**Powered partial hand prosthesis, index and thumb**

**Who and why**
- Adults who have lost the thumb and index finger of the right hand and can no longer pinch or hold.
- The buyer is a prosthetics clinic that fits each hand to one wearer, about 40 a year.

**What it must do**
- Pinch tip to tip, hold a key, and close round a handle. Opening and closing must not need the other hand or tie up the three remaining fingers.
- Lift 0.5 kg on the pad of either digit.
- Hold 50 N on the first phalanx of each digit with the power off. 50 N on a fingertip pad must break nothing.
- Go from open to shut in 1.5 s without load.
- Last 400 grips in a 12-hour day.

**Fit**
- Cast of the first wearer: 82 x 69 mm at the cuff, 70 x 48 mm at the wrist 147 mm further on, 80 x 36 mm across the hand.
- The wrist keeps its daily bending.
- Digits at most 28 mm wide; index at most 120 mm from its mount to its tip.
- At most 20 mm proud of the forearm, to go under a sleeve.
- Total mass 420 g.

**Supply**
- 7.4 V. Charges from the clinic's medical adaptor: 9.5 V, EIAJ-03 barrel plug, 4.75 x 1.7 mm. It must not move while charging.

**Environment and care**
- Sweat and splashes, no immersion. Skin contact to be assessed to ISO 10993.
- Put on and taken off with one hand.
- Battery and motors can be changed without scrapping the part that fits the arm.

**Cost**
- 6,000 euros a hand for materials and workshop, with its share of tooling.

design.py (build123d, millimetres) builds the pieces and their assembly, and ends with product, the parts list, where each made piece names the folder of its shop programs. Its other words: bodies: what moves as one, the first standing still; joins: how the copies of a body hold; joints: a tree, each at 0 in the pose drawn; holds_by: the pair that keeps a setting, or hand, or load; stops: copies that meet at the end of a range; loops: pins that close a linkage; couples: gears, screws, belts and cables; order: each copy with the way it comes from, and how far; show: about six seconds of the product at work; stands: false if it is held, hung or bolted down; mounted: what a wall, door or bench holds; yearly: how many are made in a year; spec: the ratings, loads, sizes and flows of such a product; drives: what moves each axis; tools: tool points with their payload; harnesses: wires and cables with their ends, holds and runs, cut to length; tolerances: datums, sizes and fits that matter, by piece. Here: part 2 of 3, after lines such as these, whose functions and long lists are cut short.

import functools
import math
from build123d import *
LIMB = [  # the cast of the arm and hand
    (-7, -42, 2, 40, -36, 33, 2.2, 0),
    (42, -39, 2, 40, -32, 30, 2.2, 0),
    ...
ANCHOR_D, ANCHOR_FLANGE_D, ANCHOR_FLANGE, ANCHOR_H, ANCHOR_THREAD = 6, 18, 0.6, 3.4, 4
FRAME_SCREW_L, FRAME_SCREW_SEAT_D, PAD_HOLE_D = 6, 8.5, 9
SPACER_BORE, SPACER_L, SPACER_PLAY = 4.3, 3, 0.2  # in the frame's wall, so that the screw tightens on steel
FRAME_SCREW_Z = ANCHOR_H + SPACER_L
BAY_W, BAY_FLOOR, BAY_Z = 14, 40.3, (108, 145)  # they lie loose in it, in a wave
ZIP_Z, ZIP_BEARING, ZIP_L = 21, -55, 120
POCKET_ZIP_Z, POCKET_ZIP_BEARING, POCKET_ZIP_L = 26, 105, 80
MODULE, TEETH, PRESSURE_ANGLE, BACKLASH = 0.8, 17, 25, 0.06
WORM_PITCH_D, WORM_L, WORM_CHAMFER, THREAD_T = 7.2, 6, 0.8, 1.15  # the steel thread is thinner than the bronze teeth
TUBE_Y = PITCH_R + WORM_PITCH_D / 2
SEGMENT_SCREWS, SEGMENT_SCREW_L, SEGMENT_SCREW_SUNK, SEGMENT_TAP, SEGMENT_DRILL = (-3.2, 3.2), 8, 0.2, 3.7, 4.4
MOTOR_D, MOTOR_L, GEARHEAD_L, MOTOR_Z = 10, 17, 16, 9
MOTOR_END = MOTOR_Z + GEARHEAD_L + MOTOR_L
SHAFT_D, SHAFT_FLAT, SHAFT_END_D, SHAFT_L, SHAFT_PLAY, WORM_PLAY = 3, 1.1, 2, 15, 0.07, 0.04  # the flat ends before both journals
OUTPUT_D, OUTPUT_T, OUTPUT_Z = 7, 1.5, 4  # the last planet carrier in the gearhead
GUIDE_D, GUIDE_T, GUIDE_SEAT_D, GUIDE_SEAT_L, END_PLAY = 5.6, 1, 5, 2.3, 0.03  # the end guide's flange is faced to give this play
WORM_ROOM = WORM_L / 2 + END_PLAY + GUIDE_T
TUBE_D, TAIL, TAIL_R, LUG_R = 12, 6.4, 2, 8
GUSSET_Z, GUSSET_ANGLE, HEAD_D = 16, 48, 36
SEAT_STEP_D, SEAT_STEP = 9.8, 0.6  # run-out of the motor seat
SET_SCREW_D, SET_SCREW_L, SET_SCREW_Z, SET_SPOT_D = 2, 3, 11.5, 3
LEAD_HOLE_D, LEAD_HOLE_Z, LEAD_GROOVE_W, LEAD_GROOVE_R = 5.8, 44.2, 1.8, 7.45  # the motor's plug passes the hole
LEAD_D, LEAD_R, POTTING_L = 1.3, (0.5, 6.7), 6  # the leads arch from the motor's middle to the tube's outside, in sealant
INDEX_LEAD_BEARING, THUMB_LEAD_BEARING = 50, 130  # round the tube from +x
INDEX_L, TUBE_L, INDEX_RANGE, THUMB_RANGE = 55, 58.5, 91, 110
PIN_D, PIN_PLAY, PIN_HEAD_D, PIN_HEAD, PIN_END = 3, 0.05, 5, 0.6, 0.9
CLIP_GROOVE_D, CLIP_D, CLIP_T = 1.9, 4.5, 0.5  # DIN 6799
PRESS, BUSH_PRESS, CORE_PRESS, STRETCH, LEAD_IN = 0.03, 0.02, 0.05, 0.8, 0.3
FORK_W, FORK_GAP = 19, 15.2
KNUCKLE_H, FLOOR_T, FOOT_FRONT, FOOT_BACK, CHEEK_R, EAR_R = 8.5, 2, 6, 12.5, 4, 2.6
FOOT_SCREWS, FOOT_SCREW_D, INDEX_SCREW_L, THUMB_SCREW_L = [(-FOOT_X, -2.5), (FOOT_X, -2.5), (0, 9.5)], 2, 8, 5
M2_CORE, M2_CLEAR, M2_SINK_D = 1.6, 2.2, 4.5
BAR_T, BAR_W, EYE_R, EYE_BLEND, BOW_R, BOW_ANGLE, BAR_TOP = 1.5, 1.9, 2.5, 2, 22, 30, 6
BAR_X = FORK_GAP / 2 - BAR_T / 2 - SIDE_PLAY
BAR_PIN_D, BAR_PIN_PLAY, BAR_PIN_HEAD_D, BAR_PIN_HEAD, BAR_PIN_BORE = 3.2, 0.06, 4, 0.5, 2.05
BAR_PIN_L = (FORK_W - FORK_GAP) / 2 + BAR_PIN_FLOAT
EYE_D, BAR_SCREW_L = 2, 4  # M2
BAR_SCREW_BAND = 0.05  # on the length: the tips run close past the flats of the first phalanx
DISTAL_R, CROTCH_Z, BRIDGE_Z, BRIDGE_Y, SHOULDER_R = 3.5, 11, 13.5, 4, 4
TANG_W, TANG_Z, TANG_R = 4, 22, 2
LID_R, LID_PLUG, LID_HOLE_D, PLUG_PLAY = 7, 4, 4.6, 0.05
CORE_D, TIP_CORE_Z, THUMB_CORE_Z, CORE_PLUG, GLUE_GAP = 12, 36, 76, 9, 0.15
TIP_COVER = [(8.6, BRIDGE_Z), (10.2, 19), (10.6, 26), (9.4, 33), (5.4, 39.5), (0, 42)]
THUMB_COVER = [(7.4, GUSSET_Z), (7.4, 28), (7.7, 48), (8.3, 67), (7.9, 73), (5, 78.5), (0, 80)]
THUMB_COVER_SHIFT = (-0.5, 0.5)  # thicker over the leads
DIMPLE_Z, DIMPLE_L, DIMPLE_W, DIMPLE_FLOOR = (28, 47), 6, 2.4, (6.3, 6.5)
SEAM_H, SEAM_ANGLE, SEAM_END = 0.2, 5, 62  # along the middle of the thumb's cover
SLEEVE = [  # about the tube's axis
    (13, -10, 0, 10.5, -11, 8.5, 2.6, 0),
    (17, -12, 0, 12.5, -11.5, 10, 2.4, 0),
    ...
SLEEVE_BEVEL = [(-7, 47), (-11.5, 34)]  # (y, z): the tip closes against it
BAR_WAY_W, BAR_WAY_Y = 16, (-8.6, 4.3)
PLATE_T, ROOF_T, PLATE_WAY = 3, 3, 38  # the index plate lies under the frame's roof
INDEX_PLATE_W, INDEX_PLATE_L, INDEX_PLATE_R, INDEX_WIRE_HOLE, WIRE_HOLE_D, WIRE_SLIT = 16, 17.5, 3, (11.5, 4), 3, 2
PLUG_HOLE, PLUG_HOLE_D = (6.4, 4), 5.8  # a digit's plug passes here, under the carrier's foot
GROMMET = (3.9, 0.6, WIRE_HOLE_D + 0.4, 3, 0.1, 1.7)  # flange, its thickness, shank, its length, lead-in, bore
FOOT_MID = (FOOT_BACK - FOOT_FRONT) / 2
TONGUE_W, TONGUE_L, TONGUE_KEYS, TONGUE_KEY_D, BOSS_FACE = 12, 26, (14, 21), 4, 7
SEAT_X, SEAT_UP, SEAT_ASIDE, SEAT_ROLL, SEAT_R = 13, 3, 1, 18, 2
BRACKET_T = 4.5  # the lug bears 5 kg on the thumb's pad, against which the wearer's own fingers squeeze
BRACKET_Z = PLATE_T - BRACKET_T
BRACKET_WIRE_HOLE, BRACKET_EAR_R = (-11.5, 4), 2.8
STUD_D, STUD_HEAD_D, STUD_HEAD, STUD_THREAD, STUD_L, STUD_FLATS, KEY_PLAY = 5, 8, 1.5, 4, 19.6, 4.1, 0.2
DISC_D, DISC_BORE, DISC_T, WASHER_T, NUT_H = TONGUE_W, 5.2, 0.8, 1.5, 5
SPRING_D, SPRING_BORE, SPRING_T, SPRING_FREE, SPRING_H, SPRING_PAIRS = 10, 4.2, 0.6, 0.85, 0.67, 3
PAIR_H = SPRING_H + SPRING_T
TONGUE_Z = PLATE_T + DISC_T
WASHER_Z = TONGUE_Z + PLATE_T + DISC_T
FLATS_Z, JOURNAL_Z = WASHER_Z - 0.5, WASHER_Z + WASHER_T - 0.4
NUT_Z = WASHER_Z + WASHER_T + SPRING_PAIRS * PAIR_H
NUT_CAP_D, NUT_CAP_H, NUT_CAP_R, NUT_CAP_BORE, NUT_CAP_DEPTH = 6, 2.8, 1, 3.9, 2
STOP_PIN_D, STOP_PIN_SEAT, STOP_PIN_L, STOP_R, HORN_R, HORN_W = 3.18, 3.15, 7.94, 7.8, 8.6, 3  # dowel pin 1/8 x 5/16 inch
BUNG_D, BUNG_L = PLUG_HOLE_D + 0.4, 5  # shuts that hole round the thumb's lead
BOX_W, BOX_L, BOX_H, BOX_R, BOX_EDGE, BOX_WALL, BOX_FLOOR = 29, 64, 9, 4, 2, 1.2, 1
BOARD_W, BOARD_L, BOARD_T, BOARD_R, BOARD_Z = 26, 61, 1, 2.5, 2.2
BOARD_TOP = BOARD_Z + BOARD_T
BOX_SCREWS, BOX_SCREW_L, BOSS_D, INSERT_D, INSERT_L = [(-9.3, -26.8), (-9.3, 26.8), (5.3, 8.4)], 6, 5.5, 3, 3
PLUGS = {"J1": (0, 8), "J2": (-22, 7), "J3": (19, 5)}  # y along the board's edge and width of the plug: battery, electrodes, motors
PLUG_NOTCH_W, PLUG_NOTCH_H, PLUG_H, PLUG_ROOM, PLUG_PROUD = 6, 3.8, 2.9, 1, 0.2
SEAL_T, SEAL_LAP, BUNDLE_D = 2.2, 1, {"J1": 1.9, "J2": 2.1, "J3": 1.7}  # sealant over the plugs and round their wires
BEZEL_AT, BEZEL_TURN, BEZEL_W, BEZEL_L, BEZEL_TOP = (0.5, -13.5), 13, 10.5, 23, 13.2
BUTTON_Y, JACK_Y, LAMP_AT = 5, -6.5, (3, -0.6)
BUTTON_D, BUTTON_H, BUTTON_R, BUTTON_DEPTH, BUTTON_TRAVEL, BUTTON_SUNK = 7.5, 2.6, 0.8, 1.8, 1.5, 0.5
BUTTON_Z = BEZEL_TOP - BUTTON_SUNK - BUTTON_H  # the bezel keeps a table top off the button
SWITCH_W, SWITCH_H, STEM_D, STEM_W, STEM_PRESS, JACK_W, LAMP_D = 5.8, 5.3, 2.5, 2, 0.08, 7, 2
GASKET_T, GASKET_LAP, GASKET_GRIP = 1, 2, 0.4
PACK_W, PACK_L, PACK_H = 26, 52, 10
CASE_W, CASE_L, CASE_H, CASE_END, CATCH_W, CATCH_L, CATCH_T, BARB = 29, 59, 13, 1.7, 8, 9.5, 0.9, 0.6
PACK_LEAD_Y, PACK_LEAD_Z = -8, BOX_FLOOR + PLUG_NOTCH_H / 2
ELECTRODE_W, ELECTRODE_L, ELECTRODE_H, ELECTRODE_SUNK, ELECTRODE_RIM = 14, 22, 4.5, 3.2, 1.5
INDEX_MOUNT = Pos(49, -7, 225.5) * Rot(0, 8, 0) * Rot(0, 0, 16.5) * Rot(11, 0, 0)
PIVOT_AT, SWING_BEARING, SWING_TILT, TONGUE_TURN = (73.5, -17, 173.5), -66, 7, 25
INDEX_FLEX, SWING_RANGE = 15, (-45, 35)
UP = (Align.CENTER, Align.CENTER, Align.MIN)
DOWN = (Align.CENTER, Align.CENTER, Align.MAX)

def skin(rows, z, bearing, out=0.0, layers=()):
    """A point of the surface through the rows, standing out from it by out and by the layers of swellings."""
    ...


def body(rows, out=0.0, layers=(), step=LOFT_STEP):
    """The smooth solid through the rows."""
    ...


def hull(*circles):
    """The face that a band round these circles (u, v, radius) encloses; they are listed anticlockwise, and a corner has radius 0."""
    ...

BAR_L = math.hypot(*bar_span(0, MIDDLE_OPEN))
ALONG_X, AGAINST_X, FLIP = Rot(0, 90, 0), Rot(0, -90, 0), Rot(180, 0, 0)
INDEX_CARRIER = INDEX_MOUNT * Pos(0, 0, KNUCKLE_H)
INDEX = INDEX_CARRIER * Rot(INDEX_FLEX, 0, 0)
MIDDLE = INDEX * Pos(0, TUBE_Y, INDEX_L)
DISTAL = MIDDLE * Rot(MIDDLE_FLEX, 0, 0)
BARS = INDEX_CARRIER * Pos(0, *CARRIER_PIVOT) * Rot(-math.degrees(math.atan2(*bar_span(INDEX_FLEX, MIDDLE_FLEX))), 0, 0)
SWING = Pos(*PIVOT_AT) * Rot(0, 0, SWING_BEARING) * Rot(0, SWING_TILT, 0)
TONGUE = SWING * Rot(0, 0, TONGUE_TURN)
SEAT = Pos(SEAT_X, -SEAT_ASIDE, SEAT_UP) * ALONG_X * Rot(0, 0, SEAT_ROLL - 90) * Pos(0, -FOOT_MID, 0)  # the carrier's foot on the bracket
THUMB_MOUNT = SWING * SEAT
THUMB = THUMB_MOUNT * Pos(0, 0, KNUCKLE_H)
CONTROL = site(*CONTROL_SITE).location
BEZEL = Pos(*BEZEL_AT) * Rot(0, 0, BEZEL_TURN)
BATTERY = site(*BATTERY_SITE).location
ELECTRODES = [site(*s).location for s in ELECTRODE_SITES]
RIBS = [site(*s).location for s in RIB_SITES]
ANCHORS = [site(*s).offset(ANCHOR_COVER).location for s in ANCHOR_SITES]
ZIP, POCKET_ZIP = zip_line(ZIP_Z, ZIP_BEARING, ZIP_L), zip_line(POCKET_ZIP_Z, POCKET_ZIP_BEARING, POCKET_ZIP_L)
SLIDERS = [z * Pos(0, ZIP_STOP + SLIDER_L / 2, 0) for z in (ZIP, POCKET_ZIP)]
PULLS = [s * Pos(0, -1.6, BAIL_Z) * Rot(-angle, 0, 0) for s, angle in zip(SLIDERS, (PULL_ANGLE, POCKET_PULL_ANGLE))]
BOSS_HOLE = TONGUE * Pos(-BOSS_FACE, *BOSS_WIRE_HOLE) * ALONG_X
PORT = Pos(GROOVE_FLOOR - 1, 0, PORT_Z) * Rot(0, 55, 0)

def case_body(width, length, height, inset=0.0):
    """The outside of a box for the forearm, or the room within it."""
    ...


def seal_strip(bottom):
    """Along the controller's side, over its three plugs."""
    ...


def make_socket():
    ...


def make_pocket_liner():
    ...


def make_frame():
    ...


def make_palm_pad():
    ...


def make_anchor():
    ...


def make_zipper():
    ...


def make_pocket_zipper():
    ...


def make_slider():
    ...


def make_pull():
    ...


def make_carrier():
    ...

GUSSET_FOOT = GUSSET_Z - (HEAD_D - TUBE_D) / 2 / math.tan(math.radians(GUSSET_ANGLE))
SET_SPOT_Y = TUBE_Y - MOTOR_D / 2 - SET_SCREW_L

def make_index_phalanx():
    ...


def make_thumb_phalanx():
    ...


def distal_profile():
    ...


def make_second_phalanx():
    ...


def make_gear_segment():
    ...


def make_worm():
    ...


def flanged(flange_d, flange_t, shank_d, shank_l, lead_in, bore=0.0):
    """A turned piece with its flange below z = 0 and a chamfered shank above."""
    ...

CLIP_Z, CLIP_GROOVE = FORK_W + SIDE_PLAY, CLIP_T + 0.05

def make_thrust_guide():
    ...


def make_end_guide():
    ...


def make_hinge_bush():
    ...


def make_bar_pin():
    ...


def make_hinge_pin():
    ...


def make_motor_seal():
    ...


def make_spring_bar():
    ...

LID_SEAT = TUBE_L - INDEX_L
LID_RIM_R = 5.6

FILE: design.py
LID_RIM_Z = math.sqrt(LID_R ** 2 - LID_RIM_R ** 2)


def make_sliding_lid():
    plug_r = (MOTOR_D - PLUG_PLAY) / 2
    with BuildPart() as lid:  # its dome is centred on the middle joint, whose bushes lock it in the tube
        with BuildSketch(Plane.XZ):
            with BuildLine():
                Polyline((0, LID_R), (0, -LID_PLUG), (plug_r, -LID_PLUG), (plug_r, LID_SEAT), (LID_RIM_R, LID_SEAT), (LID_RIM_R, LID_RIM_Z))
                RadiusArc((LID_RIM_R, LID_RIM_Z), (0, LID_R), -LID_R)
            make_face()
        revolve(axis=Axis.Z)
        chamfer(lid.edges().sort_by(Axis.Z)[0], 0.5)
        Cylinder(LID_HOLE_D / 2, TUBE_D, rotation=(0, 90, 0), mode=Mode.SUBTRACT)
    return lid.part


def make_tip_core():
    with BuildPart() as core:
        with Locations((0, 0, BRIDGE_Z)):
            Cylinder(CORE_D / 2, TIP_CORE_Z - BRIDGE_Z, align=UP)
        fillet(core.edges().sort_by(Axis.Z)[-1], CORE_D / 2 - 1)
        with BuildSketch(Plane.YZ):
            add(distal_profile())
            offset(amount=GLUE_GAP)
        extrude(amount=TANG_W / 2 + GLUE_GAP, both=True, mode=Mode.SUBTRACT)
    return core.part


def make_thumb_core():
    with BuildPart() as core:  # pulls out of the tube when the motor is changed
        with Locations((0, 0, TUBE_L)):
            Cylinder(CORE_D / 2, THUMB_CORE_Z - TUBE_L, align=UP)
            Cylinder((MOTOR_D + CORE_PRESS) / 2, CORE_PLUG, align=DOWN)
        fillet(core.edges().sort_by(Axis.Z)[-1], CORE_D / 2 - 1)
        chamfer(core.edges().sort_by(Axis.Z)[0], 0.5)
    return core.part


def cover_body(profile, arc=360):
    with BuildPart() as cover:
        with BuildSketch(Plane.YZ):
            with BuildLine():
                Spline(*profile, tangents=(Vector(profile[1]) - Vector(profile[0]), (-1, 0)))
                Polyline(profile[-1], (0, profile[0][1]), profile[0])
            make_face()
        revolve(axis=Axis.Z, revolution_arc=arc)
    return cover.part


def cover_room(top):
    """The inside of a cover: smaller than its core, so that it grips."""
    with BuildPart() as room:
        Cylinder((CORE_D - STRETCH) / 2, top, align=UP)
        fillet(room.edges().sort_by(Axis.Z)[-1], CORE_D / 2 - 1)
    return room.part


def make_tip_cover():
    with BuildPart() as cover:
        add(cover_body(TIP_COVER))
        add(cover_room(TIP_CORE_Z), mode=Mode.SUBTRACT)
    return cover.part


def thumb_cover_outside():
    with BuildPart() as seam:
        add(Pos(0, -SEAM_H) * Rot(0, 0, 180 - SEAM_ANGLE / 2) * cover_body(THUMB_COVER, SEAM_ANGLE))
        split(bisect_by=Plane.XY.offset(SEAM_END), keep=Keep.BOTTOM)
    with BuildPart() as cover:
        with Locations(THUMB_COVER_SHIFT):
            add(cover_body(THUMB_COVER))
            add(seam.part)
        for z, floor in zip(DIMPLE_Z, DIMPLE_FLOOR):
            with BuildSketch(Plane.XZ.offset(floor)):
                with Locations((THUMB_COVER_SHIFT[0], z)):
                    SlotOverall(DIMPLE_L, DIMPLE_W, rotation=90)
            extrude(amount=3, mode=Mode.SUBTRACT)
    return cover.part


def thumb_cover_room():
    with BuildPart() as room:
        add(cover_room(THUMB_CORE_Z))
        with Locations(Rot(0, 0, THUMB_LEAD_BEARING)):  # groove for the motor's leads
            Box(LEAD_GROOVE_R, LEAD_GROOVE_W, LEAD_HOLE_Z + LEAD_HOLE_D / 2, align=(Align.MIN, Align.CENTER, Align.MIN))
    return room.part


def make_thumb_cover():
    with BuildPart() as cover:
        add(thumb_cover_outside())
        add(thumb_cover_room(), mode=Mode.SUBTRACT)
    return cover.part


def sleeve_outside():
    (y0, z0), (y1, z1) = SLEEVE_BEVEL
    with BuildPart() as sleeve:
        add(body(SLEEVE, step=2.5))
        with BuildSketch(Plane.YZ):
            Polygon((2 * y0 - y1, 2 * z0 - z1), (2 * y1 - y0, 2 * z0 - z1), (2 * y1 - y0, 2 * z1 - z0), align=None)
        extrude(amount=20, both=True, mode=Mode.SUBTRACT)
    return Pos(0, TUBE_Y) * sleeve.part


def sleeve_room():
    with BuildPart() as room:
        Box(TUBE_D, 2 * (TUBE_Y - 1.5), GUSSET_Z, align=UP)  # room for the gusset
        with Locations((0, TUBE_Y, GUSSET_FOOT)):
            Cone(HEAD_D / 2, TUBE_D / 2 - STRETCH, GUSSET_Z - GUSSET_FOOT + 1, align=UP, mode=Mode.INTERSECT)
        with BuildSketch():
            with Locations((0, TUBE_Y)):
                Circle((TUBE_D - STRETCH) / 2)
                Rectangle(LEAD_GROOVE_R + 0.3, LEAD_GROOVE_W + 0.4, rotation=INDEX_LEAD_BEARING, align=(Align.MIN, Align.CENTER))
            with Locations((0, TUBE_Y + sum(BAR_WAY_Y) / 2)):
                with GridLocations(BAR_WAY_W - 4.5, 0, 2, 1):
                    RectangleRounded(4.5, BAR_WAY_Y[1] - BAR_WAY_Y[0], 1)
        extrude(amount=TUBE_L)
    return room.part


def make_index_sleeve():
    with BuildPart() as sleeve:
        add(sleeve_outside())
        add(sleeve_room(), mode=Mode.SUBTRACT)
    return sleeve.part


def make_gearmotor():
    with BuildPart() as motor:
        Cylinder(MOTOR_D / 2 - 0.02, GEARHEAD_L, align=UP)
        chamfer(motor.edges().sort_by(Axis.Z)[0], SEAT_STEP + 0.2)
        with Locations((0, 0, GEARHEAD_L)):
            Cylinder(MOTOR_D / 2 - 0.05, MOTOR_L, align=UP)
        Cylinder(SHAFT_D / 2, OUTPUT_Z, align=UP, mode=Mode.SUBTRACT)
        with Locations((0, 0, OUTPUT_Z)):
            Cylinder(OUTPUT_D / 2 + 0.2, OUTPUT_T + SHAFT_PLAY, mode=Mode.SUBTRACT)
    return motor.part


def make_gearmotor_shaft():
    with BuildPart() as shaft:
        with Locations((0, 0, OUTPUT_Z)):
            Cylinder(OUTPUT_D / 2, OUTPUT_T)
            Cylinder((SHAFT_D - SHAFT_PLAY) / 2, OUTPUT_Z + MOTOR_Z + WORM_L / 2 - 0.2, align=DOWN)
            Cylinder((SHAFT_END_D - SHAFT_PLAY) / 2, OUTPUT_Z + SHAFT_L, align=DOWN)
        chamfer(shaft.edges().sort_by(Axis.Z)[0], LEAD_IN)
        with Locations((SHAFT_FLAT - SHAFT_PLAY / 2, 0, WORM_L / 2 + 0.2 - MOTOR_Z)):
            Box(SHAFT_D, SHAFT_D, SHAFT_L, align=(Align.MIN, Align.CENTER, Align.MAX), mode=Mode.SUBTRACT)
    return shaft.part


# ================================================================ Mounts and thumb pivot
def index_plate_outline():
    with BuildSketch() as outline:
        with Locations((0, FOOT_MID)):
            RectangleRounded(INDEX_PLATE_W, INDEX_PLATE_L, INDEX_PLATE_R)
        SlotCenterPoint(INDEX_WIRE_HOLE, PLUG_HOLE, PLUG_HOLE_D, mode=Mode.SUBTRACT)
    return outline.sketch


def make_index_plate():
    with BuildPart() as plate:
        extrude(index_plate_outline(), amount=PLATE_T)
        with Locations(*FOOT_SCREWS):
            Hole(FOOT_SCREW_D / 2)
    return plate.part


def thumb_plate_outline():
    with BuildSketch() as outline:
        add(hull((0, 0, TONGUE_W / 2), (1 - TONGUE_L, TONGUE_W / 2 - 1, 1), (1 - TONGUE_L, 1 - TONGUE_W / 2, 1)))
        for end, side in zip(SWING_RANGE, (1, -1)):  # two horns, between which the stop pin runs
            with Locations(Rot(0, 0, -end - TONGUE_TURN) * Pos(HORN_R / 2, side * (STOP_PIN_D + HORN_W) / 2)):
                RectangleRounded(HORN_R, HORN_W, 0.5)
        with Locations(*[(-x, 0) for x in TONGUE_KEYS]):  # the resin keys into these
            Circle(TONGUE_KEY_D / 2, mode=Mode.SUBTRACT)
    return outline.sketch


def make_thumb_plate():
    with BuildPart() as plate:
        extrude(thumb_plate_outline(), amount=PLATE_T)
        Hole(STUD_D / 2)
    return plate.part


def seat_outline():
    """The carrier's foot, with an ear for the grommet."""
    x, front, back = FORK_W / 2 - SEAT_R, SEAT_R - FOOT_FRONT, FOOT_BACK - SEAT_R
    return hull((x, front, SEAT_R), (x, back, SEAT_R), (-x, back, SEAT_R), (*BRACKET_WIRE_HOLE, BRACKET_EAR_R), (-x, front, SEAT_R))


def make_thumb_bracket():
    with BuildPart() as bracket:
        with BuildSketch(Plane(SEAT)):
            add(seat_outline())
            with Locations(*FOOT_SCREWS):
                Circle(FOOT_SCREW_D / 2, mode=Mode.SUBTRACT)
            with Locations(BRACKET_WIRE_HOLE):  # the lead is laid in from the side
                Circle(WIRE_HOLE_D / 2, mode=Mode.SUBTRACT)
                Rectangle(2 * BRACKET_EAR_R, WIRE_SLIT, align=(Align.MAX, Align.CENTER), mode=Mode.SUBTRACT)
        extrude(amount=-PLATE_T)
        with BuildSketch(Plane.XY.offset(BRACKET_Z)):
            add(hull((0, 0, DISC_D / 2), (SEAT_X - 1, -DISC_D / 2, 0), (SEAT_X - 1, DISC_D / 2, 0)))
            Circle(STUD_D / 2, mode=Mode.SUBTRACT)
            with Locations((STOP_R, 0)):
                Circle(STOP_PIN_SEAT / 2, mode=Mode.SUBTRACT)
        extrude(amount=BRACKET_T)
    return bracket.part


def make_pivot_stud():
    with BuildPart() as stud:
        with Locations((0, 0, BRACKET_Z)):
            Cylinder(STUD_HEAD_D / 2, STUD_HEAD, align=DOWN)
            Cylinder((STUD_D + PRESS) / 2, BRACKET_T, align=UP)
        Cylinder((STUD_D - PIN_PLAY) / 2, JOURNAL_Z, align=UP)
        Cylinder(STUD_THREAD / 2, STUD_L, align=UP)
        chamfer(stud.edges().sort_by(Axis.Z)[-1], 0.45)
        with Locations(*[(0, side * (STUD_FLATS + 1) / 2, FLATS_Z) for side in (1, -1)]):
            Box(STUD_D, 1, 2 * WASHER_T, align=UP, mode=Mode.SUBTRACT)
    return stud.part


def key_hole():
    with BuildSketch() as hole:
        Circle(DISC_BORE / 2)
        Rectangle(DISC_D, STUD_FLATS + KEY_PLAY, mode=Mode.INTERSECT)
    return hole.sketch


def make_key_washer():
    with BuildPart() as washer:  # turns with the stud, so that the swing doesn't work on the nut
        Cylinder(DISC_D / 2, WASHER_T, align=UP)
        extrude(key_hole(), amount=WASHER_T, mode=Mode.SUBTRACT)
    return washer.part


def ring(outside, bore, height):
    with BuildPart() as disc:
        Cylinder(outside / 2, height, align=UP)
        Hole(bore / 2)
    return disc.part


def make_friction_disc():
    return ring(DISC_D, DISC_BORE, DISC_T)


def knob(outside, height, edge, bore, depth):
    with BuildPart() as cap:
        Cylinder(outside / 2, height, align=UP)
        fillet(cap.edges().sort_by(Axis.Z)[-1], edge)
        Hole(bore / 2, depth)
    return cap.part


NUT_CAP = (NUT_CAP_D, NUT_CAP_H, NUT_CAP_R, NUT_CAP_BORE, NUT_CAP_DEPTH)
BUTTON = (BUTTON_D, BUTTON_H, BUTTON_R, STEM_D, BUTTON_DEPTH)


def make_nut_cap():
    return knob(*NUT_CAP)


# ================================================================ Electrics
def make_power_button():
    return knob(*BUTTON)


def make_controller_base():
    with BuildPart() as base:
        add(case_body(BOX_W, BOX_L, BOX_H))
        add(case_body(BOX_W, BOX_L, BOX_H, BOX_WALL), mode=Mode.SUBTRACT)
        split(bisect_by=Plane.XY.offset(BOARD_TOP), keep=Keep.BOTTOM)
        with Locations(*BOX_SCREWS):
            Cylinder(BOSS_D / 2, BOARD_Z, align=UP)
        with Locations(*[Pos(*p) * FLIP for p in BOX_SCREWS]):
            CounterSinkHole(M2_CLEAR / 2, M2_SINK_D / 2, BOARD_Z, 90)
    return base.part


def make_controller_cover():
    with BuildPart() as cover:
        add(case_body(BOX_W, BOX_L, BOX_H))
        with BuildSketch(Plane(BEZEL)):
            RectangleRounded(BEZEL_W, BEZEL_L, 1)
        extrude(amount=BEZEL_TOP)
        add(case_body(BOX_W, BOX_L, BOX_H, BOX_WALL), mode=Mode.SUBTRACT)
        with Locations(*BOX_SCREWS):
            Cylinder(BOSS_D / 2, BOX_H - BOX_WALL / 2, align=UP)
            Hole(INSERT_D / 2, BOARD_TOP + INSERT_L + 1)
        split(bisect_by=Plane.XY.offset(BOARD_TOP), keep=Keep.TOP)
        with Locations(BEZEL * Pos(0, BUTTON_Y)):
            Hole(BUTTON_D / 2 + 0.4)
        with Locations(BEZEL * Pos(0, JACK_Y)):
            Box(JACK_W + 0.6, JACK_W + 0.6, 3 * BEZEL_TOP, mode=Mode.SUBTRACT)
        with Locations(BEZEL * Pos(*LAMP_AT)):
            Hole(LAMP_D / 2 + GLUE_GAP)
        for y, width in PLUGS.values():
            with Locations((BOX_W / 2, y, BOARD_TOP)):
                Box(2 * BOX_WALL + 0.2, width + 2 * PLUG_ROOM, PLUG_NOTCH_H, align=UP, mode=Mode.SUBTRACT)
    return cover.part


def make_plug_seal():
    with BuildPart() as seal:  # fills the notches and covers the backs of the plugs; it peels off for service
        add(seal_strip(BOARD_TOP - SEAL_LAP))
        for name, (y, width) in PLUGS.items():
            with Locations((BOX_W / 2 - BOX_WALL, y, BOARD_TOP)):
                Box(BOX_WALL, width + 2 * PLUG_ROOM, PLUG_NOTCH_H, align=(Align.MIN, Align.CENTER, Align.MIN))
                Box(BOX_WALL + PLUG_PROUD, width, PLUG_H, align=(Align.MIN, Align.CENTER, Align.MIN), mode=Mode.SUBTRACT)
            with Locations(Pos(BOX_W / 2, y, BOARD_TOP + PLUG_H / 2) * ALONG_X):
                Cylinder(BUNDLE_D[name] / 2, SEAL_T, align=UP, mode=Mode.SUBTRACT)
    return seal.part


def make_controller_board():
    with BuildPart() as board:
        with BuildSketch():
            RectangleRounded(BOARD_W, BOARD_L, BOARD_R)
            with Locations(*BOX_SCREWS):
                Circle(M2_CLEAR / 2, mode=Mode.SUBTRACT)
        extrude(amount=BOARD_T)
    return board.part


CATCH_Y = CASE_L / 2 - CASE_END - GLUE_GAP
BARB_Z = BOX_FLOOR + CATCH_L - 2


def make_battery_box():
    with BuildPart() as box:
        add(case_body(CASE_W, CASE_L, CASE_H))
        add(case_body(CASE_W, CASE_L - 2 * (CASE_END - BOX_WALL), CASE_H, BOX_WALL), mode=Mode.SUBTRACT)
        split(bisect_by=Plane.XY.offset(BOX_FLOOR), keep=Keep.TOP)
        with Locations((0, 0, BARB_Z - GLUE_GAP)):  # blind seats for the catches
            Box(CATCH_W + 1, 2 * (CATCH_Y + BARB + 2 * GLUE_GAP), 2.4, align=UP, mode=Mode.SUBTRACT)
        with Locations((-CASE_W / 2, PACK_LEAD_Y, BOX_FLOOR)):
            Box(2 * BOX_WALL + 0.2, PLUG_NOTCH_W, PLUG_NOTCH_H, align=UP, mode=Mode.SUBTRACT)
    return box.part


def make_battery_lid():
    top = BOX_FLOOR + CATCH_L
    with BuildPart() as lid:
        with BuildSketch():
            RectangleRounded(CASE_W, CASE_L, BOX_R)
        extrude(amount=BOX_FLOOR)
        with BuildSketch(Plane.YZ):  # prised up in its middle, the lid bows and its catches let go
            Polygon((CATCH_Y - CATCH_T, 0), (CATCH_Y, 0), (CATCH_Y, BARB_Z), (CATCH_Y + GLUE_GAP + BARB, BARB_Z),
                    (CATCH_Y + GLUE_GAP + BARB, BARB_Z + 0.5), (CATCH_Y, top), (CATCH_Y - CATCH_T, top), align=None)
            mirror(about=Plane.YZ)
        extrude(amount=CATCH_W / 2, both=True)
    return lid.part


def make_battery_seal():
    with BuildPart() as seal:  # fills the notch round the pack's lead
        Box(BOX_WALL, PLUG_NOTCH_W, PLUG_NOTCH_H)
        Cylinder(BUNDLE_D["J1"] / 2, BOX_WALL, rotation=(0, 90, 0), mode=Mode.SUBTRACT)
    return seal.part


def make_battery():
    with BuildPart() as pack:
        Box(PACK_W, PACK_L, PACK_H, align=UP)
        fillet(pack.edges().filter_by(Axis.Y), 1)
    return pack.part


def make_electrode():
    with BuildPart() as electrode:
        with BuildSketch(Plane.XY.offset(ELECTRODE_SUNK)):
            RectangleRounded(ELECTRODE_W, ELECTRODE_L, 3)
        extrude(amount=-ELECTRODE_SUNK)
        with BuildSketch():  # the liner laps over the rim
            RectangleRounded(ELECTRODE_W - 2 * ELECTRODE_RIM, ELECTRODE_L - 2 * ELECTRODE_RIM, 1.5)
        extrude(amount=ELECTRODE_SUNK - ELECTRODE_H)
        with BuildSketch(Plane.XY.offset(ELECTRODE_SUNK - ELECTRODE_H)):  # two signal contacts, the ground between them
            with GridLocations(0, 7, 1, 3):
                SlotOverall(10, 4)
        extrude(amount=-0.5)
    return electrode.part


def make_power_switch():
    with BuildPart() as switch:
        Box(SWITCH_W, SWITCH_W, SWITCH_H, align=UP)
        with Locations((0, 0, SWITCH_H)):
            Hole(STEM_D / 2 + 0.1, 2 + BUTTON_TRAVEL)
    return switch.part


def make_switch_stem():
    with BuildPart() as stem:
        with BuildSketch():  # square: its corners give way in the button's bore
            Rectangle(STEM_W, STEM_W)
            Circle((STEM_D + STEM_PRESS) / 2, mode=Mode.INTERSECT)
        extrude(amount=BOARD_TOP + SWITCH_H - 2 - BUTTON_Z - BUTTON_DEPTH)
    return stem.part


def make_charging_socket():
    with BuildPart() as jack:  # takes a barrel plug of 4.75 x 1.7 x 9.5 (EIAJ-03, 6.3 to 10.5 V)
        Box(JACK_W, JACK_W, BEZEL_TOP - BOARD_TOP, align=UP)
        with BuildSketch(Plane.XY.offset(BEZEL_TOP - BOARD_TOP)):
            Circle(5.15 / 2)
            Circle(1.65 / 2, mode=Mode.SUBTRACT)
        extrude(amount=-9.5, mode=Mode.SUBTRACT)
    return jack.part


def gasket_outline():
    with BuildSketch() as outline:
        RectangleRounded(BEZEL_W + 2 * GASKET_LAP, BEZEL_L + 2 * GASKET_LAP, GASKET_LAP)
        for y, width in ((BUTTON_Y, SWITCH_W), (JACK_Y, JACK_W)):
            with Locations((0, y)):
                RectangleRounded(width - GASKET_GRIP, width - GASKET_GRIP, 0.5, mode=Mode.SUBTRACT)
        with Locations(LAMP_AT):
            Circle(LAMP_D / 2, mode=Mode.SUBTRACT)
    return outline.sketch


def make_panel_gasket():
    with BuildPart() as gasket:  # bonded under the bezel and stretched round switch and jack: what runs in beside them stays off the board
        extrude(gasket_outline(), amount=GASKET_T)
    return gasket.part


def rod(d, length):
    with BuildPart() as pin:
        Cylinder(d / 2, length, align=UP)
        chamfer(pin.edges().filter_by(GeomType.CIRCLE), d / 10)
    return pin.part


def make_light_pipe():
    return rod(LAMP_D, BEZEL_TOP - BOARD_TOP - 2)


# ================================================================ Standard parts
def make_stop_pin():
    return rod(STOP_PIN_D, STOP_PIN_L)


def countersunk_screw(length):  # ISO 10642 M2
    with BuildPart() as screw:
        Cylinder(1, length, align=DOWN)
        Cone(1, 2.24, 1.24, align=DOWN)
        with BuildSketch():
            RegularPolygon(1.3 / 2, 6, major_radius=False)
        extrude(amount=-0.9, mode=Mode.SUBTRACT)
    return screw.part


def make_index_screw():
    return countersunk_screw(INDEX_SCREW_L)


def make_thumb_screw():
    return countersunk_screw(THUMB_SCREW_L)


def make_segment_screw():
    return countersunk_screw(SEGMENT_SCREW_L)


def make_box_screw():
    return countersunk_screw(BOX_SCREW_L)


def button_screw(d, length, head_d, head, crown_d, dome_r, key, key_depth):
    with BuildPart() as screw:
        with BuildSketch(Plane.XZ):
            with BuildLine():
                Polyline((crown_d / 2, head), (0, head), (0, -length), (d / 2, -length), (d / 2, 0), (head_d / 2, 0), (head_d / 2, 0.15 * head))
                RadiusArc((head_d / 2, 0.15 * head), (crown_d / 2, head), -dome_r)
            make_face()
        revolve(axis=Axis.Z)
        with BuildSketch(Plane.XY.offset(head)):
            RegularPolygon(key / 2, 6, major_radius=False)
        extrude(amount=-key_depth, mode=Mode.SUBTRACT)
    return screw.part


def make_frame_screw():  # ISO 7380 M4
    return button_screw(ANCHOR_THREAD, FRAME_SCREW_L, 7.6, 2.2, 3.1, 4.2, 2.5, 1.3)


def make_bar_screw():
    return button_screw(EYE_D, BAR_SCREW_L, 3.5, 1.3, 1.8, 1.8, 1.3, 0.9)


def make_set_screw():  # ISO 4026 M2
    with BuildPart() as screw:
        Cylinder(SET_SCREW_D / 2, SET_SCREW_L, align=DOWN)
        chamfer(screw.edges().sort_by(Axis.Z)[0], 0.24)
        with BuildSketch():
            RegularPolygon(0.9 / 2, 6, major_radius=False)
        extrude(amount=-0.8, mode=Mode.SUBTRACT)
    return screw.part


def make_clip():  # DIN 6799
    with BuildPart() as clip:
        with BuildSketch():
            Circle(CLIP_D / 2)
            Circle(CLIP_GROOVE_D / 2, mode=Mode.SUBTRACT)
            Rectangle(CLIP_D, 1.6, align=(Align.MIN, Align.CENTER), mode=Mode.SUBTRACT)
        extrude(amount=CLIP_T)
    return clip.part


def make_lock_nut():  # ISO 10511 M4
    with BuildPart() as nut:
        with BuildSketch():
            RegularPolygon(7 / 2, 6, major_radius=False)
        extrude(amount=3.2)
        with Locations((0, 0, 3.2)):
            Cone(3.3, 2.8, NUT_H - 3.2, align=UP)
        Hole(STUD_THREAD / 2)
    return nut.part


def make_disc_spring():  # DIN 2093
    inner, outer = SPRING_BORE / 2, SPRING_D / 2
    with BuildPart() as spring:
        with BuildSketch(Plane.XZ):
            Polygon((inner, SPRING_H - SPRING_T), (outer, 0), (outer, SPRING_T), (inner, SPRING_H), align=None)
        revolve(axis=Axis.Z)
    return spring.part


def make_spacer():
    return ring(ANCHOR_D, SPACER_BORE, SPACER_L)


def make_grommet():
    return flanged(*GROMMET)


def make_bung():
    with BuildPart() as bung:
        add(rod(BUNG_D, BUNG_L))
        Hole(GROMMET[-1] / 2)
    return bung.part


def make_insert():
    with BuildPart() as insert:
        Cylinder(INSERT_D / 2, INSERT_L, align=DOWN)
        Hole(1)
    return insert.part


# ================================================================ Assembly
KNUCKLES = (INDEX_CARRIER, THUMB)
TUBES = [link * Pos(0, TUBE_Y, 0) for link in (INDEX, THUMB)]
PINS = [INDEX_CARRIER * ALONG_X, DISTAL * ALONG_X, THUMB * AGAINST_X]  # z runs from the head to the clip
PINS = [p * Pos(0, 0, -FORK_W / 2) for p in PINS]
SIDES = (ALONG_X, AGAINST_X)
BAR_PINS = [eye * side * Pos(0, 0, -BAR_X - BAR_T / 2 - BAR_PIN_L) for eye in (BARS, BARS * Pos(0, 0, BAR_L)) for side in SIDES]
WORMS = [TUBES[0] * Rot(0, 0, TEETH * INDEX_FLEX), TUBES[1]]
PAIRS = [SWING * Pos(0, 0, WASHER_Z + WASHER_T + (k + 0.5) * PAIR_H) * Rot(180 * k, 0, 0) for k in range(SPRING_PAIRS)]  # outer rim on the washer, inner under the nut
PANEL = CONTROL * BEZEL
GROMMETS = [INDEX_MOUNT * Pos(*INDEX_WIRE_HOLE) * FLIP, THUMB_MOUNT * Pos(*BRACKET_WIRE_HOLE) * FLIP]

if __name__ == "__main__":
    anchor, frame_screw, slider, pull, electrode = make_anchor(), make_frame_screw(), make_slider(), make_pull(), make_electrode()
    carrier, segment, worm, guide, motor_seal = make_carrier(), make_gear_segment(), make_worm(), make_thrust_guide(), make_motor_seal()
    gearmotor, shaft, set_screw, spacer, bar_screw = make_gearmotor(), make_gearmotor_shaft(), make_set_screw(), make_spacer(), make_bar_screw()
    index_screw, thumb_screw, segment_screw, end_guide = make_index_screw(), make_thumb_screw(), make_segment_screw(), make_end_guide()
    hinge_pin, clip, bush, bar, bar_pin = make_hinge_pin(), make_clip(), make_hinge_bush(), make_spring_bar(), make_bar_pin()
    disc, disc_spring, insert, box_screw, grommet = make_friction_disc(), make_disc_spring(), make_insert(), make_box_screw(), make_grommet()
    assembly = Compound(children=[
        Location() * make_socket(),  # Socket-1
        Location() * make_pocket_liner(),  # Pocket liner-1

        Location() * make_frame(),  # Frame-1
        Location() * make_palm_pad(),  # Palm pad-1
        *[a * anchor for a in ANCHORS],  # Anchor
        *[a * Pos(0, 0, ANCHOR_H) * spacer for a in ANCHORS],  # Spacer
        *[a * Pos(0, 0, FRAME_SCREW_Z) * frame_screw for a in ANCHORS],  # Frame screw
        ZIP * make_zipper(),  # Zipper-1
        SLIDERS[0] * slider,  # Zipper slider-1
        PULLS[0] * pull,  # Zipper pull-1
        POCKET_ZIP * make_pocket_zipper(),  # Pocket zipper-1
        SLIDERS[1] * slider,  # Pocket slider-1
        PULLS[1] * pull,  # Pocket pull-1
        INDEX_MOUNT * Pos(0, 0, -ROOF_T - PLATE_T) * make_index_plate(),  # Index plate-1
        TONGUE * Pos(0, 0, TONGUE_Z) * make_thumb_plate(),  # Thumb plate-1
        SWING * Pos(STOP_R, 0, BRACKET_Z) * make_stop_pin(),  # Stop pin-1
        SWING * make_thumb_bracket(),  # Thumb bracket-1
        SWING * make_pivot_stud(),  # Pivot stud-1
        *[SWING * Pos(0, 0, z) * disc for z in (PLATE_T, TONGUE_Z + PLATE_T)],  # Friction disc
        SWING * Pos(0, 0, WASHER_Z) * make_key_washer(),  # Key washer-1
        *[pair * Pos(0, 0, z - PAIR_H / 2) * disc_spring for pair in PAIRS for z in (0, SPRING_T)],  # Disc spring
        SWING * Pos(0, 0, NUT_Z) * make_lock_nut(),  # Lock nut-1
        SWING * Pos(0, 0, NUT_Z + NUT_H) * make_nut_cap(),  # Nut cap-1
        *[k * carrier for k in KNUCKLES],  # Carrier
        *[INDEX_MOUNT * Pos(*p, FLOOR_T) * index_screw for p in FOOT_SCREWS],  # Index screw
        *[THUMB_MOUNT * Pos(*p, FLOOR_T) * thumb_screw for p in FOOT_SCREWS],  # Thumb screw
        *[k * Plane.YZ.location * segment for k in KNUCKLES],  # Gear segment
        *[k * Pos(0, y, SEGMENT_SCREW_SUNK - KNUCKLE_H) * FLIP * segment_screw for k in KNUCKLES for y in SEGMENT_SCREWS],  # Segment screw
        INDEX * make_index_phalanx(),  # Index phalanx-1
        THUMB * make_thumb_phalanx(),  # Thumb phalanx-1
        *[t * Pos(0, 0, MOTOR_Z) * gearmotor for t in TUBES],  # Gearmotor
        *[w * Pos(0, 0, MOTOR_Z) * shaft for w in WORMS],  # Gearmotor shaft
        *[w * worm for w in WORMS],  # Worm
        *[t * Pos(0, 0, WORM_ROOM) * guide for t in TUBES],  # Thrust guide
        *[t * FLIP * Pos(0, 0, WORM_ROOM) * end_guide for t in TUBES],  # End guide
        *[t * Rot(0, 0, bearing) * motor_seal for t, bearing in zip(TUBES, (INDEX_LEAD_BEARING, THUMB_LEAD_BEARING))],  # Motor seal
        *[link * Pos(0, SET_SPOT_Y + 0.02, SET_SCREW_Z) * Rot(90, 0, 0) * set_screw for link in (INDEX, THUMB)],  # Set screw
        *[hinge * side * Pos(0, 0, -TUBE_D / 2) * bush for hinge in (INDEX, MIDDLE, THUMB) for side in SIDES],  # Hinge bush
        *[p * hinge_pin for p in PINS],  # Hinge pin
        *[p * Pos(0, 0, CLIP_Z) * clip for p in PINS],  # Clip
        MIDDLE * make_sliding_lid(),  # Sliding lid-1
        DISTAL * make_second_phalanx(),  # Second phalanx-1
        *[BARS * Plane.YZ.offset(x - BAR_T / 2).location * bar for x in (-BAR_X, BAR_X)],  # Spring bar
        *[p * bar_pin for p in BAR_PINS],  # Bar pin
        *[p * Pos(0, 0, -BAR_PIN_HEAD) * FLIP * bar_screw for p in BAR_PINS],  # Bar screw
        DISTAL * make_tip_core(),  # Tip core-1
        DISTAL * make_tip_cover(),  # Tip cover-1
        INDEX * make_index_sleeve(),  # Index sleeve-1
        TUBES[1] * make_thumb_core(),  # Thumb core-1
        TUBES[1] * make_thumb_cover(),  # Thumb cover-1
        *[g * grommet for g in GROMMETS],  # Grommet
        BOSS_HOLE * FLIP * make_bung(),  # Bung-1
        CONTROL * make_controller_base(),  # Controller base-1
        CONTROL * make_controller_cover(),  # Controller cover-1
        PANEL * Pos(0, 0, BOX_H - BOX_WALL - GASKET_T) * make_panel_gasket(),  # Panel gasket-1
        CONTROL * Pos(0, 0, BOARD_Z) * make_controller_board(),  # Controller board-1
        *[CONTROL * Pos(*p, BOARD_TOP) * FLIP * insert for p in BOX_SCREWS],  # Insert
        *[CONTROL * Pos(*p) * FLIP * box_screw for p in BOX_SCREWS],  # Box screw
        PANEL * Pos(0, BUTTON_Y, BOARD_TOP) * make_power_switch(),  # Power switch-1
        PANEL * Pos(0, BUTTON_Y, BUTTON_Z + BUTTON_DEPTH) * make_switch_stem(),  # Switch stem-1
        PANEL * Pos(0, BUTTON_Y, BUTTON_Z) * make_power_button(),  # Power button-1
        PANEL * Pos(0, JACK_Y, BOARD_TOP) * make_charging_socket(),  # Charging socket-1
        PANEL * Pos(*LAMP_AT, BEZEL_TOP) * FLIP * make_light_pipe(),  # Light pipe-1
        CONTROL * make_plug_seal(),  # Plug seal-1
        BATTERY * Pos((BOX_WALL - CASE_W) / 2, PACK_LEAD_Y, PACK_LEAD_Z) * make_battery_seal(),  # Battery seal-1
        BATTERY * make_battery_box(),  # Battery box-1
        BATTERY * make_battery_lid(),  # Battery lid-1
        BATTERY * Pos(0, 0, BOX_FLOOR) * make_battery(),  # Battery-1
        *[e * electrode for e in ELECTRODES],  # Electrode
    ])


# ================================================================ Product
def at(place, *point):
    return [round(v, 4) for v in (place * Pos(*point or (0, 0, 0))).position]


def way(place, *direction):
    return [round(v, 6) for v in (place * Pos(*direction)).position - place.position]


def made(name, material, finish, **more):
    return {name: {"folder": name.lower().replace(" ", "_"), "material": material, "finish": finish, **more}}


def thread(male, d, pitch, start, end):
    return {"male": male, "d": d, "pitch": pitch, "from": start, "to": end}


def put(copies, place=None, *moves):
    """A step of the order; the moves lead from the copy's place outward, in the coordinates of place."""
    step = {"put": [copies] if isinstance(copies, str) else copies}
    if len(moves) > 1:
        return {**step, "path": [way(place, *m) for m in moves]}
    return {**step, "from": way(place, *Vector(moves[0]).normalized()), "travel": round(Vector(moves[0]).length)} if moves else step


def hinge(name, on, moves, place, axis=(1, 0, 0), **more):
    return {"name": name, "type": "hinge", "on": on, "moves": moves, "at": at(place), "axis": way(place, *axis), **more}


def poured(copy):
    return {"put": [copy], "in_place": "poured"}


def sealant(ml):
    return {"bought": f"soft polyurethane sealant, {ml} ml", "finish": "black rubber", "material": "rubber", "grams": round(1.1 * ml, 2)}


def drive_steps(n, name, link):
    """Guides and worm go into a first phalanx from the palm side, and the gearmotor's shaft is pushed through them."""
    seat = GUIDE_SEAT_L + 0.5
    return [
        put(f"{name} phalanx-1"),
        put(f"Thrust guide-{n}", link, (0, 0, -seat), (0, -25, 0)),
        put(f"End guide-{n}", link, (0, 0, seat), (0, -25, 0)),
        put(f"Worm-{n}", link, (0, -25, 0)),
        put([f"Gearmotor-{n}", f"Gearmotor shaft-{n}"], link, (0, 0, 70)),
        put(f"Set screw-{n}", link, (0, -10, 0)),
        poured(f"Motor seal-{n}"),
        put(f"Hinge bush-{4 * n - 3}", link, (-10, 0, 0)),
        put(f"Hinge bush-{4 * n - 2}", link, (10, 0, 0)),
    ]


def carrier_steps(n, name, knuckle):
    """The segment is screwed to its carrier from below, in line on a setting pin; then the carrier goes on its mount."""
    return [put(f"Grommet-{n}", knuckle, (0, 0, 8)),
            {"group": f"{name} carrier", "steps": [put(f"Carrier-{n}"), put(f"Gear segment-{n}", knuckle, (0, 0, 20)),
                                                   put([f"Segment screw-{2 * n - 1}", f"Segment screw-{2 * n}"], knuckle, (0, 0, -12))]},
            put(f"@{name} carrier", knuckle, (0, 0, 20)), put([f"{name} screw-{k}" for k in (1, 2, 3)], knuckle, (0, 0, 25))]


def pin_steps(n):
    return [put(f"Hinge pin-{n}", PINS[n - 1], (0, 0, -23)), put(f"Clip-{n}", PINS[n - 1], (-6, 0, 0))]


def from_inside(copy, place, depth):
    """In through the cuff, then outward into its pocket."""
    return {"put": [copy], "path": [way(place, 0, 0, -depth), [0, 0, -round(place.position.Z) - 50]]}


BLACK_ALLOY, STAINLESS, GREY_RUBBER = "black anodised", "stainless steel", "#4b4f57 rubber"
GREEN, BLACK_STAINLESS = "#22a14e rubber", "black oxide"
GEARMOTOR = "coreless DC gear motor 10 mm, 7.4 V 1.5 W, 9.1 ohm, 17000 rpm, geared 64:1"
ZIPPER, POCKET_ZIPPER = (f"zipper no. 3, closed end, {length} mm, self-locking slider" for length in (ZIP_L, POCKET_ZIP_L))
SWITCH = "sealed latching push switch 5.8 x 5.8, two poles, 30 V 0.1 A"
BAR_EYES = [thread(False, EYE_D, 0.4, [0, y, BAR_T], [0, y, 0]) for y in (0, round(BAR_L, 4))]
PIVOT_STACK = ["Key washer-1", *[f"Disc spring-{n}" for n in (1, 2, 4, 3, 5, 6)], "Lock nut-1", "Nut cap-1"]
CURED_IN = ["Zipper-1", "Pocket zipper-1", *[f"Anchor-{n}" for n, _ in enumerate(ANCHORS, 1)]]


def in_gallery(z, bearing, out=1.8):
    return [round(v, 1) for v in skin(LIMB, z, bearing, out)]


def glued(on, place, point, along):
    return {"by": "glue", "on": on, "at": at(place, *point), "along": way(place, *along)}


def digit_plug(place, side, mate):  # the mated pair lies loose in the frame's hollow
    return {"by": "PicoBlade 2", "on": "Frame-1", "at": at(place), "out": way(place, 0, 0, side), "row": way(place, 0, 1, 0), "mates": mate,
            "keyed": "by the colours of the wires"}


def digit_leads(name, n, cover, bearing, exit_z, plug, onward, **holds):
    """From the motor out through the tube's wall, back under the cover, and in a sleeve past the knuckle, close behind its cheek."""
    side, r = TUBES[n - 1] * Rot(0, 0, bearing), LEAD_R[1]
    # The leads go in with the motor. Their plug is passed into the frame, and the index hangs on them until it is pinned
    return {"name": f"{name} leads", "after": "@thumb pivot",
            "ends": {"motor": {"on": f"Gearmotor-{n}", "by": "lead", "at": at(side, LEAD_R[0], 0, MOTOR_END), "out": way(side, 0, 0, 1),
                               "row": way(side, 0, 1, 0), "pitch": 0.8, "after": "@index" if n == 1 else "@thumb pivot"},
                     "plug": digit_plug(plug, 1, f"Digits.{name.lower()}")},
            "holds": {"top": glued(f"{name} phalanx-1", side, (r, 0, 38), (0, 0, -1)),
                      "root": {"by": cover, "at": at(side, r, 0, exit_z), "along": way(side, 0, 0, -1)},
                      "mount": {"by": f"Grommet-{n}", "at": at(GROMMETS[n - 1], 0, 0, 1.2), "along": way(GROMMETS[n - 1], 0, 0, 1)}, **holds},
            "runs": [["motor", 14, at(side, 3.6, 0, LEAD_HOLE_Z + 1), "top", 38 - exit_z, "root"], {"via": ["root", *onward, "plug"], "cover": "sleeve"}],
            "wires": [[f"{name.upper()}_{pole}", f"motor.{pin}", f"plug.{pin}", f"AWG32 flex {colour}", MOTOR_AMPS]
                      for pin, pole, colour in ((1, "A", "grey"), (2, "B", "black"))]}


MOTOR_AMPS = 0.47
WAVE = [(5, 119), (-5, 129), (4, 139), (0, 146)]  # (y, z) of the motor wires across the wrist
INDEX_PLUG, THUMB_PLUG = Pos(54, 3, 204), BOSS_HOLE * Pos(0, 0, -12)

# Rails: BAT, 7.4 V from the pack, 1.45 A with both digits stalled, on two pins of J1 to the 1.5 A fuse and a transistor that the power switch turns on.
#   VM, behind it, feeds the double H-bridge and the regulator, so the switch stops both digits. +3V3, 15 mA, feeds controller, lamp and electrodes.
#   CHARGE, 9.5 V from a medical class II adaptor, passes a diode to the board's charger (0.2 A, then 8.4 V), which reads the pack's thermistor
#   on J1.7; it holds the transistor off, so that the hand can't run while it is plugged in.
# Index motor: bridge A, J3.1 and 2; thumb motor: bridge B, J3.4 and 3; each chopped at 0.71 A, by "Digits" and its own leads.
# Flexor electrode: J2.1 to 3; extensor electrode: J2.6 to 4; by "Electrodes" to two analogue inputs.
# Two empty ways part the battery's plus from the other pins of J1; on J2 a ground pin lies between supply and signal.
# The controller is a Bluetooth module: the prosthetist watches both signals, and sets gains, thresholds and grip force, with the socket on the arm.
HARNESSES = [
    {"name": "Battery", "after": "@controller",
     "ends": {"board": {"board": "Controller board-1", "ref": "J1"},
              "pack": {"on": "Battery-1", "by": "lead", "at": at(BATTERY, -PACK_W / 2, PACK_LEAD_Y, PACK_LEAD_Z), "out": way(BATTERY, -1, 0, 0), "row": way(BATTERY, 0, 1, 0),
                       "pitch": 0.9}},
     "holds": {side: {"by": "Socket-1", "at": at(rib, 0, 0, 1.4), "along": way(rib, 1, 0, 0)} for side, rib in zip(("palm side", "back side"), RIBS)},
     "runs": [["board", 26, "palm side", 15.4, "back side", 18, "pack"]],  # pack and lead come out through the pocket's zipper
     "wires": [[net, f"board.{pin}", f"pack.{lead}", f"AWG30 flex {colour}", amps] for lead, (pin, net, colour, amps) in enumerate(
         [*[(pin, "BAT", "red", MOTOR_AMPS) for pin in (1, 2)], *[(pin, "GND", "black", MOTOR_AMPS) for pin in (5, 6)], (7, "NTC", "white", 0.001)], 1)]},
    {"name": "Electrodes", "after": "@controller",
     "ends": {"board": {"board": "Controller board-1", "ref": "J2"},
              **{end: {"on": f"Electrode-{n}", "by": "lead", "at": at(place, side * ELECTRODE_W / 2, 0, 1.2), "out": way(place, side, 0, 0),
                       "row": way(place, 0, 1, 0), "pitch": 0.8} for n, end, place, side in zip((1, 2), ("flexor", "extensor"), ELECTRODES, (1, -1))}},
     "holds": {"fork": {"at": in_gallery(43, 78, 3), "along": [0, 0, -1]}},
     "runs": [["board", 22, "fork"], {"via": ["fork", 34, in_gallery(30, 70), "flexor"], "cover": "twisted"},
              {"via": ["fork", 50, in_gallery(33, 90), in_gallery(30, 108), in_gallery(27, 126), "extensor"], "cover": "twisted"}],
     "wires": [[net, f"board.{7 - pin if k else pin}", f"{end}.{pin}", f"AWG30 flex {colour}", 0.001] for k, end in enumerate(("flexor", "extensor"))
               for pin, net, colour in ((1, "+3V3", "red"), (2, "GND", "black"), (3, f"EMG{k + 1}", "white"))]},
    {"name": "Digits", "after": "@controller",
     "ends": {"board": {"board": "Controller board-1", "ref": "J3"},
              "index": digit_plug(INDEX_PLUG, -1, "Index leads.plug"), "thumb": digit_plug(THUMB_PLUG, -1, "Thumb leads.plug")},
     "holds": {"below": glued("Socket-1", Location(), (BAY_FLOOR - 0.5, -4, 110), (0, 0.4, 1)), "fork": {"at": [49, 6, 168], "along": [0.2, 0, 1]}},
     # Nothing holds the wires beyond the gallery. The wave takes up the wrist's daily bending; beyond that they draw on the loop in the frame,
     # which also lets the digits be plugged in with the frame held off.
     "runs": [["board", 33, in_gallery(98, 76, 3), "below", 98, *[[BAY_FLOOR - 1.5, y, z] for y, z in WAVE],
               at(PORT, 0, 0, 3), [50, -10, 157], [48, 10, 160], "fork", 38, "index"], ["fork", 34, "thumb"]],
     "wires": [[net, f"board.{pin}", end, f"AWG30 flex {colour}", MOTOR_AMPS] for pin, net, end, colour in (
         (1, "INDEX_A", "index.1", "yellow"), (2, "INDEX_B", "index.2", "green"), (3, "THUMB_B", "thumb.2", "blue"), (4, "THUMB_A", "thumb.1", "orange"))]},
    digit_leads("Index", 1, "Index sleeve-1", INDEX_LEAD_BEARING, 14.5, INDEX_PLUG,
                [37, at(INDEX, 8, 14, 6), at(INDEX_CARRIER, 11, 9, -1), "mount", 19]),
    digit_leads("Thumb", 2, "Thumb cover-1", THUMB_LEAD_BEARING, 17.5, THUMB_PLUG,
                [38, at(THUMB, -8, 14, 7), at(THUMB, -11, 9, -1), "mount", 31, "bung", 7.5],
                bung={"by": "Bung-1", "at": at(BOSS_HOLE, 0, 0, -BUNG_L / 2), "along": way(BOSS_HOLE, 0, 0, -1)}),
]

product = {
    "name": "Powered partial hand prosthesis, index and thumb",
    "yearly": 40,
    "pieces": {
        **made("Socket", "silicone", GREEN),
        **made("Pocket liner", "silicone", GREEN),
        **made("Frame", "PA12", "#0e0e10 paint"),
        **made("Palm pad", "rubber CR", "#1f2024 rubber"),
        **made("Anchor", "stainless steel 316", STAINLESS),
        **made("Index plate", "stainless steel 304", STAINLESS),
        **made("Thumb plate", "stainless steel 420", "blackened steel"),
        **made("Thumb bracket", "stainless steel 303", "blackened steel"),
        **made("Pivot stud", "stainless steel 420", STAINLESS),
        **made("Key washer", "stainless steel 420", STAINLESS),
        **made("Friction disc", "phenolic laminate", "#3a2a1c plastic"),
        **made("Nut cap", "acetal (POM)", "black plastic"),
        **made("Carrier", "aluminium 7075-T6", BLACK_ALLOY),
        **made("Gear segment", "phosphor bronze", "bronze"),
        **made("Index phalanx", "aluminium 7075-T6", BLACK_ALLOY),
        **made("Thumb phalanx", "aluminium 7075-T6", "aluminium"),
        **made("Second phalanx", "aluminium 7075-T6", BLACK_ALLOY),
        **made("Worm", "stainless steel 420", STAINLESS),
        **made("Thrust guide", "phosphor bronze", "bronze"),
        **made("End guide", "phosphor bronze", "bronze"),
        **made("Hinge bush", "phosphor bronze", "bronze"),
        **made("Hinge pin", "stainless steel 420", STAINLESS),
        **made("Sliding lid", "acetal (POM)", "black plastic"),
        **made("Spring bar", "stainless spring steel 301", STAINLESS, threads=BAR_EYES),
        **made("Bar pin", "stainless steel 303", STAINLESS),
        **made("Tip core", "PA12", "white plastic"),
        **made("Thumb core", "acetal (POM)", "white plastic"),
        **made("Tip cover", "silicone", GREY_RUBBER),
        **made("Index sleeve", "silicone", GREY_RUBBER),
        **made("Thumb cover", "silicone", GREY_RUBBER),
        **made("Controller base", "PA12", "black plastic"),
        **made("Controller cover", "PA12", "black plastic"),
        **made("Panel gasket", "rubber EPDM", "black rubber"),
        **made("Controller board", "FR4", "green plastic"),
        **made("Power button", "aluminium 6061-T6", "aluminium"),
        **made("Battery box", "PA12", "black plastic"),
        **made("Battery lid", "PA12", "black plastic"),
        "Gearmotor": {"bought": GEARMOTOR, "finish": "steel", "material": "steel", "grams": 12.7},
        "Gearmotor shaft": {"bought": GEARMOTOR, "finish": "steel", "material": "steel", "grams": 0.3},
        "Zipper": {"bought": ZIPPER, "finish": "black plastic", "material": "fabric", "grams": 2.2},
        "Zipper slider": {"bought": ZIPPER, "finish": "black paint", "material": "zinc", "grams": 1.1},
        "Zipper pull": {"bought": ZIPPER, "finish": "black paint", "material": "zinc", "grams": 0.6},
        "Pocket zipper": {"bought": POCKET_ZIPPER, "finish": "black plastic", "material": "fabric", "grams": 1.4},
        "Pocket slider": {"bought": POCKET_ZIPPER, "finish": "black paint", "material": "zinc", "grams": 1.1},
        "Pocket pull": {"bought": POCKET_ZIPPER, "finish": "black paint", "material": "zinc", "grams": 0.6},
        "Power switch": {"bought": SWITCH, "finish": "black plastic", "material": "PA6", "grams": 0.4},
        "Switch stem": {"bought": SWITCH, "finish": "white plastic", "material": "acetal (POM)", "grams": 0.1},
        "Charging socket": {"bought": "sealed upright DC jack EIAJ-03 4.75 x 1.7, 10.5 V 2 A", "finish": "black plastic", "material": "PA6", "grams": 0.9},
        "Light pipe": {"bought": "light pipe 2 x 8", "finish": "#b0302c plastic", "material": "PC", "grams": 0.03},
        "Battery": {"bought": "lithium polymer battery 2S 7.4 V 600 mAh with protection, balancer and thermistor", "finish": "#b8bcc4 plastic", "grams": 30},
        "Electrode": {"bought": "myoelectric electrode with amplifier of fixed gain, potted, 3.3 V 1 mA, three titanium contacts", "finish": "#8a8d92 plastic", "grams": 3},
        "Grommet": {"bought": f"slit push-in silicone cable grommet, bore {GROMMET[-1]}", "finish": "black rubber", "material": "silicone", "grams": 0.02},
        "Bung": {"bought": f"slit silicone cable bung {BUNG_D:g} x {BUNG_L}, bore {GROMMET[-1]}", "finish": "black rubber", "material": "silicone", "grams": 0.15},
        "Motor seal": sealant(0.5),
        "Plug seal": sealant(0.55),
        "Battery seal": sealant(0.03),
        "Bar screw": {"bought": f"button head socket screw M2 x {BAR_SCREW_L}, A2-70, faced to length within {BAR_SCREW_BAND}", "finish": STAINLESS,
                      "material": "stainless steel 304", "grams": 0.15, "threads": [thread(True, EYE_D, 0.4, [0, 0, 0], [0, 0, -BAR_SCREW_L])]},
        "Spacer": {"bought": f"spacer sleeve {SPACER_BORE} x {ANCHOR_D} x {SPACER_L}", "finish": STAINLESS, "material": "stainless steel 303", "grams": 0.33},
        "Frame screw": {"bought": f"ISO7380 M4x{FRAME_SCREW_L}", "finish": STAINLESS},
        "Index screw": {"bought": f"ISO10642 M2x{INDEX_SCREW_L}", "finish": BLACK_STAINLESS},
        "Thumb screw": {"bought": f"ISO10642 M2x{THUMB_SCREW_L}", "finish": BLACK_STAINLESS},
        "Segment screw": {"bought": f"ISO10642 M2x{SEGMENT_SCREW_L}", "finish": BLACK_STAINLESS},
        "Box screw": {"bought": f"ISO10642 M2x{BOX_SCREW_L}", "finish": STAINLESS},
        "Set screw": {"bought": f"ISO4026 M2x{SET_SCREW_L}", "finish": BLACK_STAINLESS},
        "Insert": {"bought": f"INSERT M2x{INSERT_L}"},
        "Clip": {"bought": f"DIN6799 {CLIP_GROOVE_D}", "finish": STAINLESS},
        "Stop pin": {"bought": f"hardened dowel pin {STOP_PIN_D} x {STOP_PIN_L}, ASME B18.8.2", "finish": STAINLESS, "material": "stainless steel 420", "grams": 0.48},
        "Disc spring": {"bought": f"disc spring DIN 2093 {SPRING_D} x {SPRING_BORE} x {SPRING_T}, free height {SPRING_FREE}", "finish": STAINLESS,
                        "material": "stainless spring steel 301", "grams": 0.3},
        "Lock nut": {"bought": "ISO10511 M4", "finish": STAINLESS},
    },
    "bodies": {
        "socket": ["Socket-1", "Frame-1"],
        "index": ["Index phalanx-1", "Gearmotor-1", "Thrust guide-1", "End guide-1", "Motor seal-1", "Set screw-1", "Sliding lid-1", "Index sleeve-1",
                  *[f"Hinge bush-{n}" for n in (1, 2, 3, 4)]],
        "index worm": ["Worm-1", "Gearmotor shaft-1"],
        "index tip": ["Second phalanx-1", "Hinge pin-2", "Clip-2", "Tip core-1", "Tip cover-1"],
        "inner bar": ["Spring bar-1", "Bar pin-1", "Bar pin-3", "Bar screw-1", "Bar screw-3"],
        "outer bar": ["Spring bar-2", "Bar pin-2", "Bar pin-4", "Bar screw-2", "Bar screw-4"],
        "thumb base": ["Thumb bracket-1", "Pivot stud-1", "Stop pin-1", "Friction disc-1", "Friction disc-2", *PIVOT_STACK, "Segment screw-3", "Segment screw-4",
                       "Carrier-2", "Gear segment-2", "Hinge pin-3", "Clip-3", "Grommet-2", *[f"Thumb screw-{n}" for n in (1, 2, 3)]],
        "thumb": ["Thumb phalanx-1", "Gearmotor-2", "Thrust guide-2", "End guide-2", "Motor seal-2", "Set screw-2", "Hinge bush-5", "Hinge bush-6",
                  "Thumb core-1", "Thumb cover-1"],
        "thumb worm": ["Worm-2", "Gearmotor shaft-2"],
        "slider": ["Zipper slider-1", "Zipper pull-1"],
        "pocket slider": ["Pocket slider-1", "Pocket pull-1"],
        "button": ["Switch stem-1", "Power button-1"],
    },
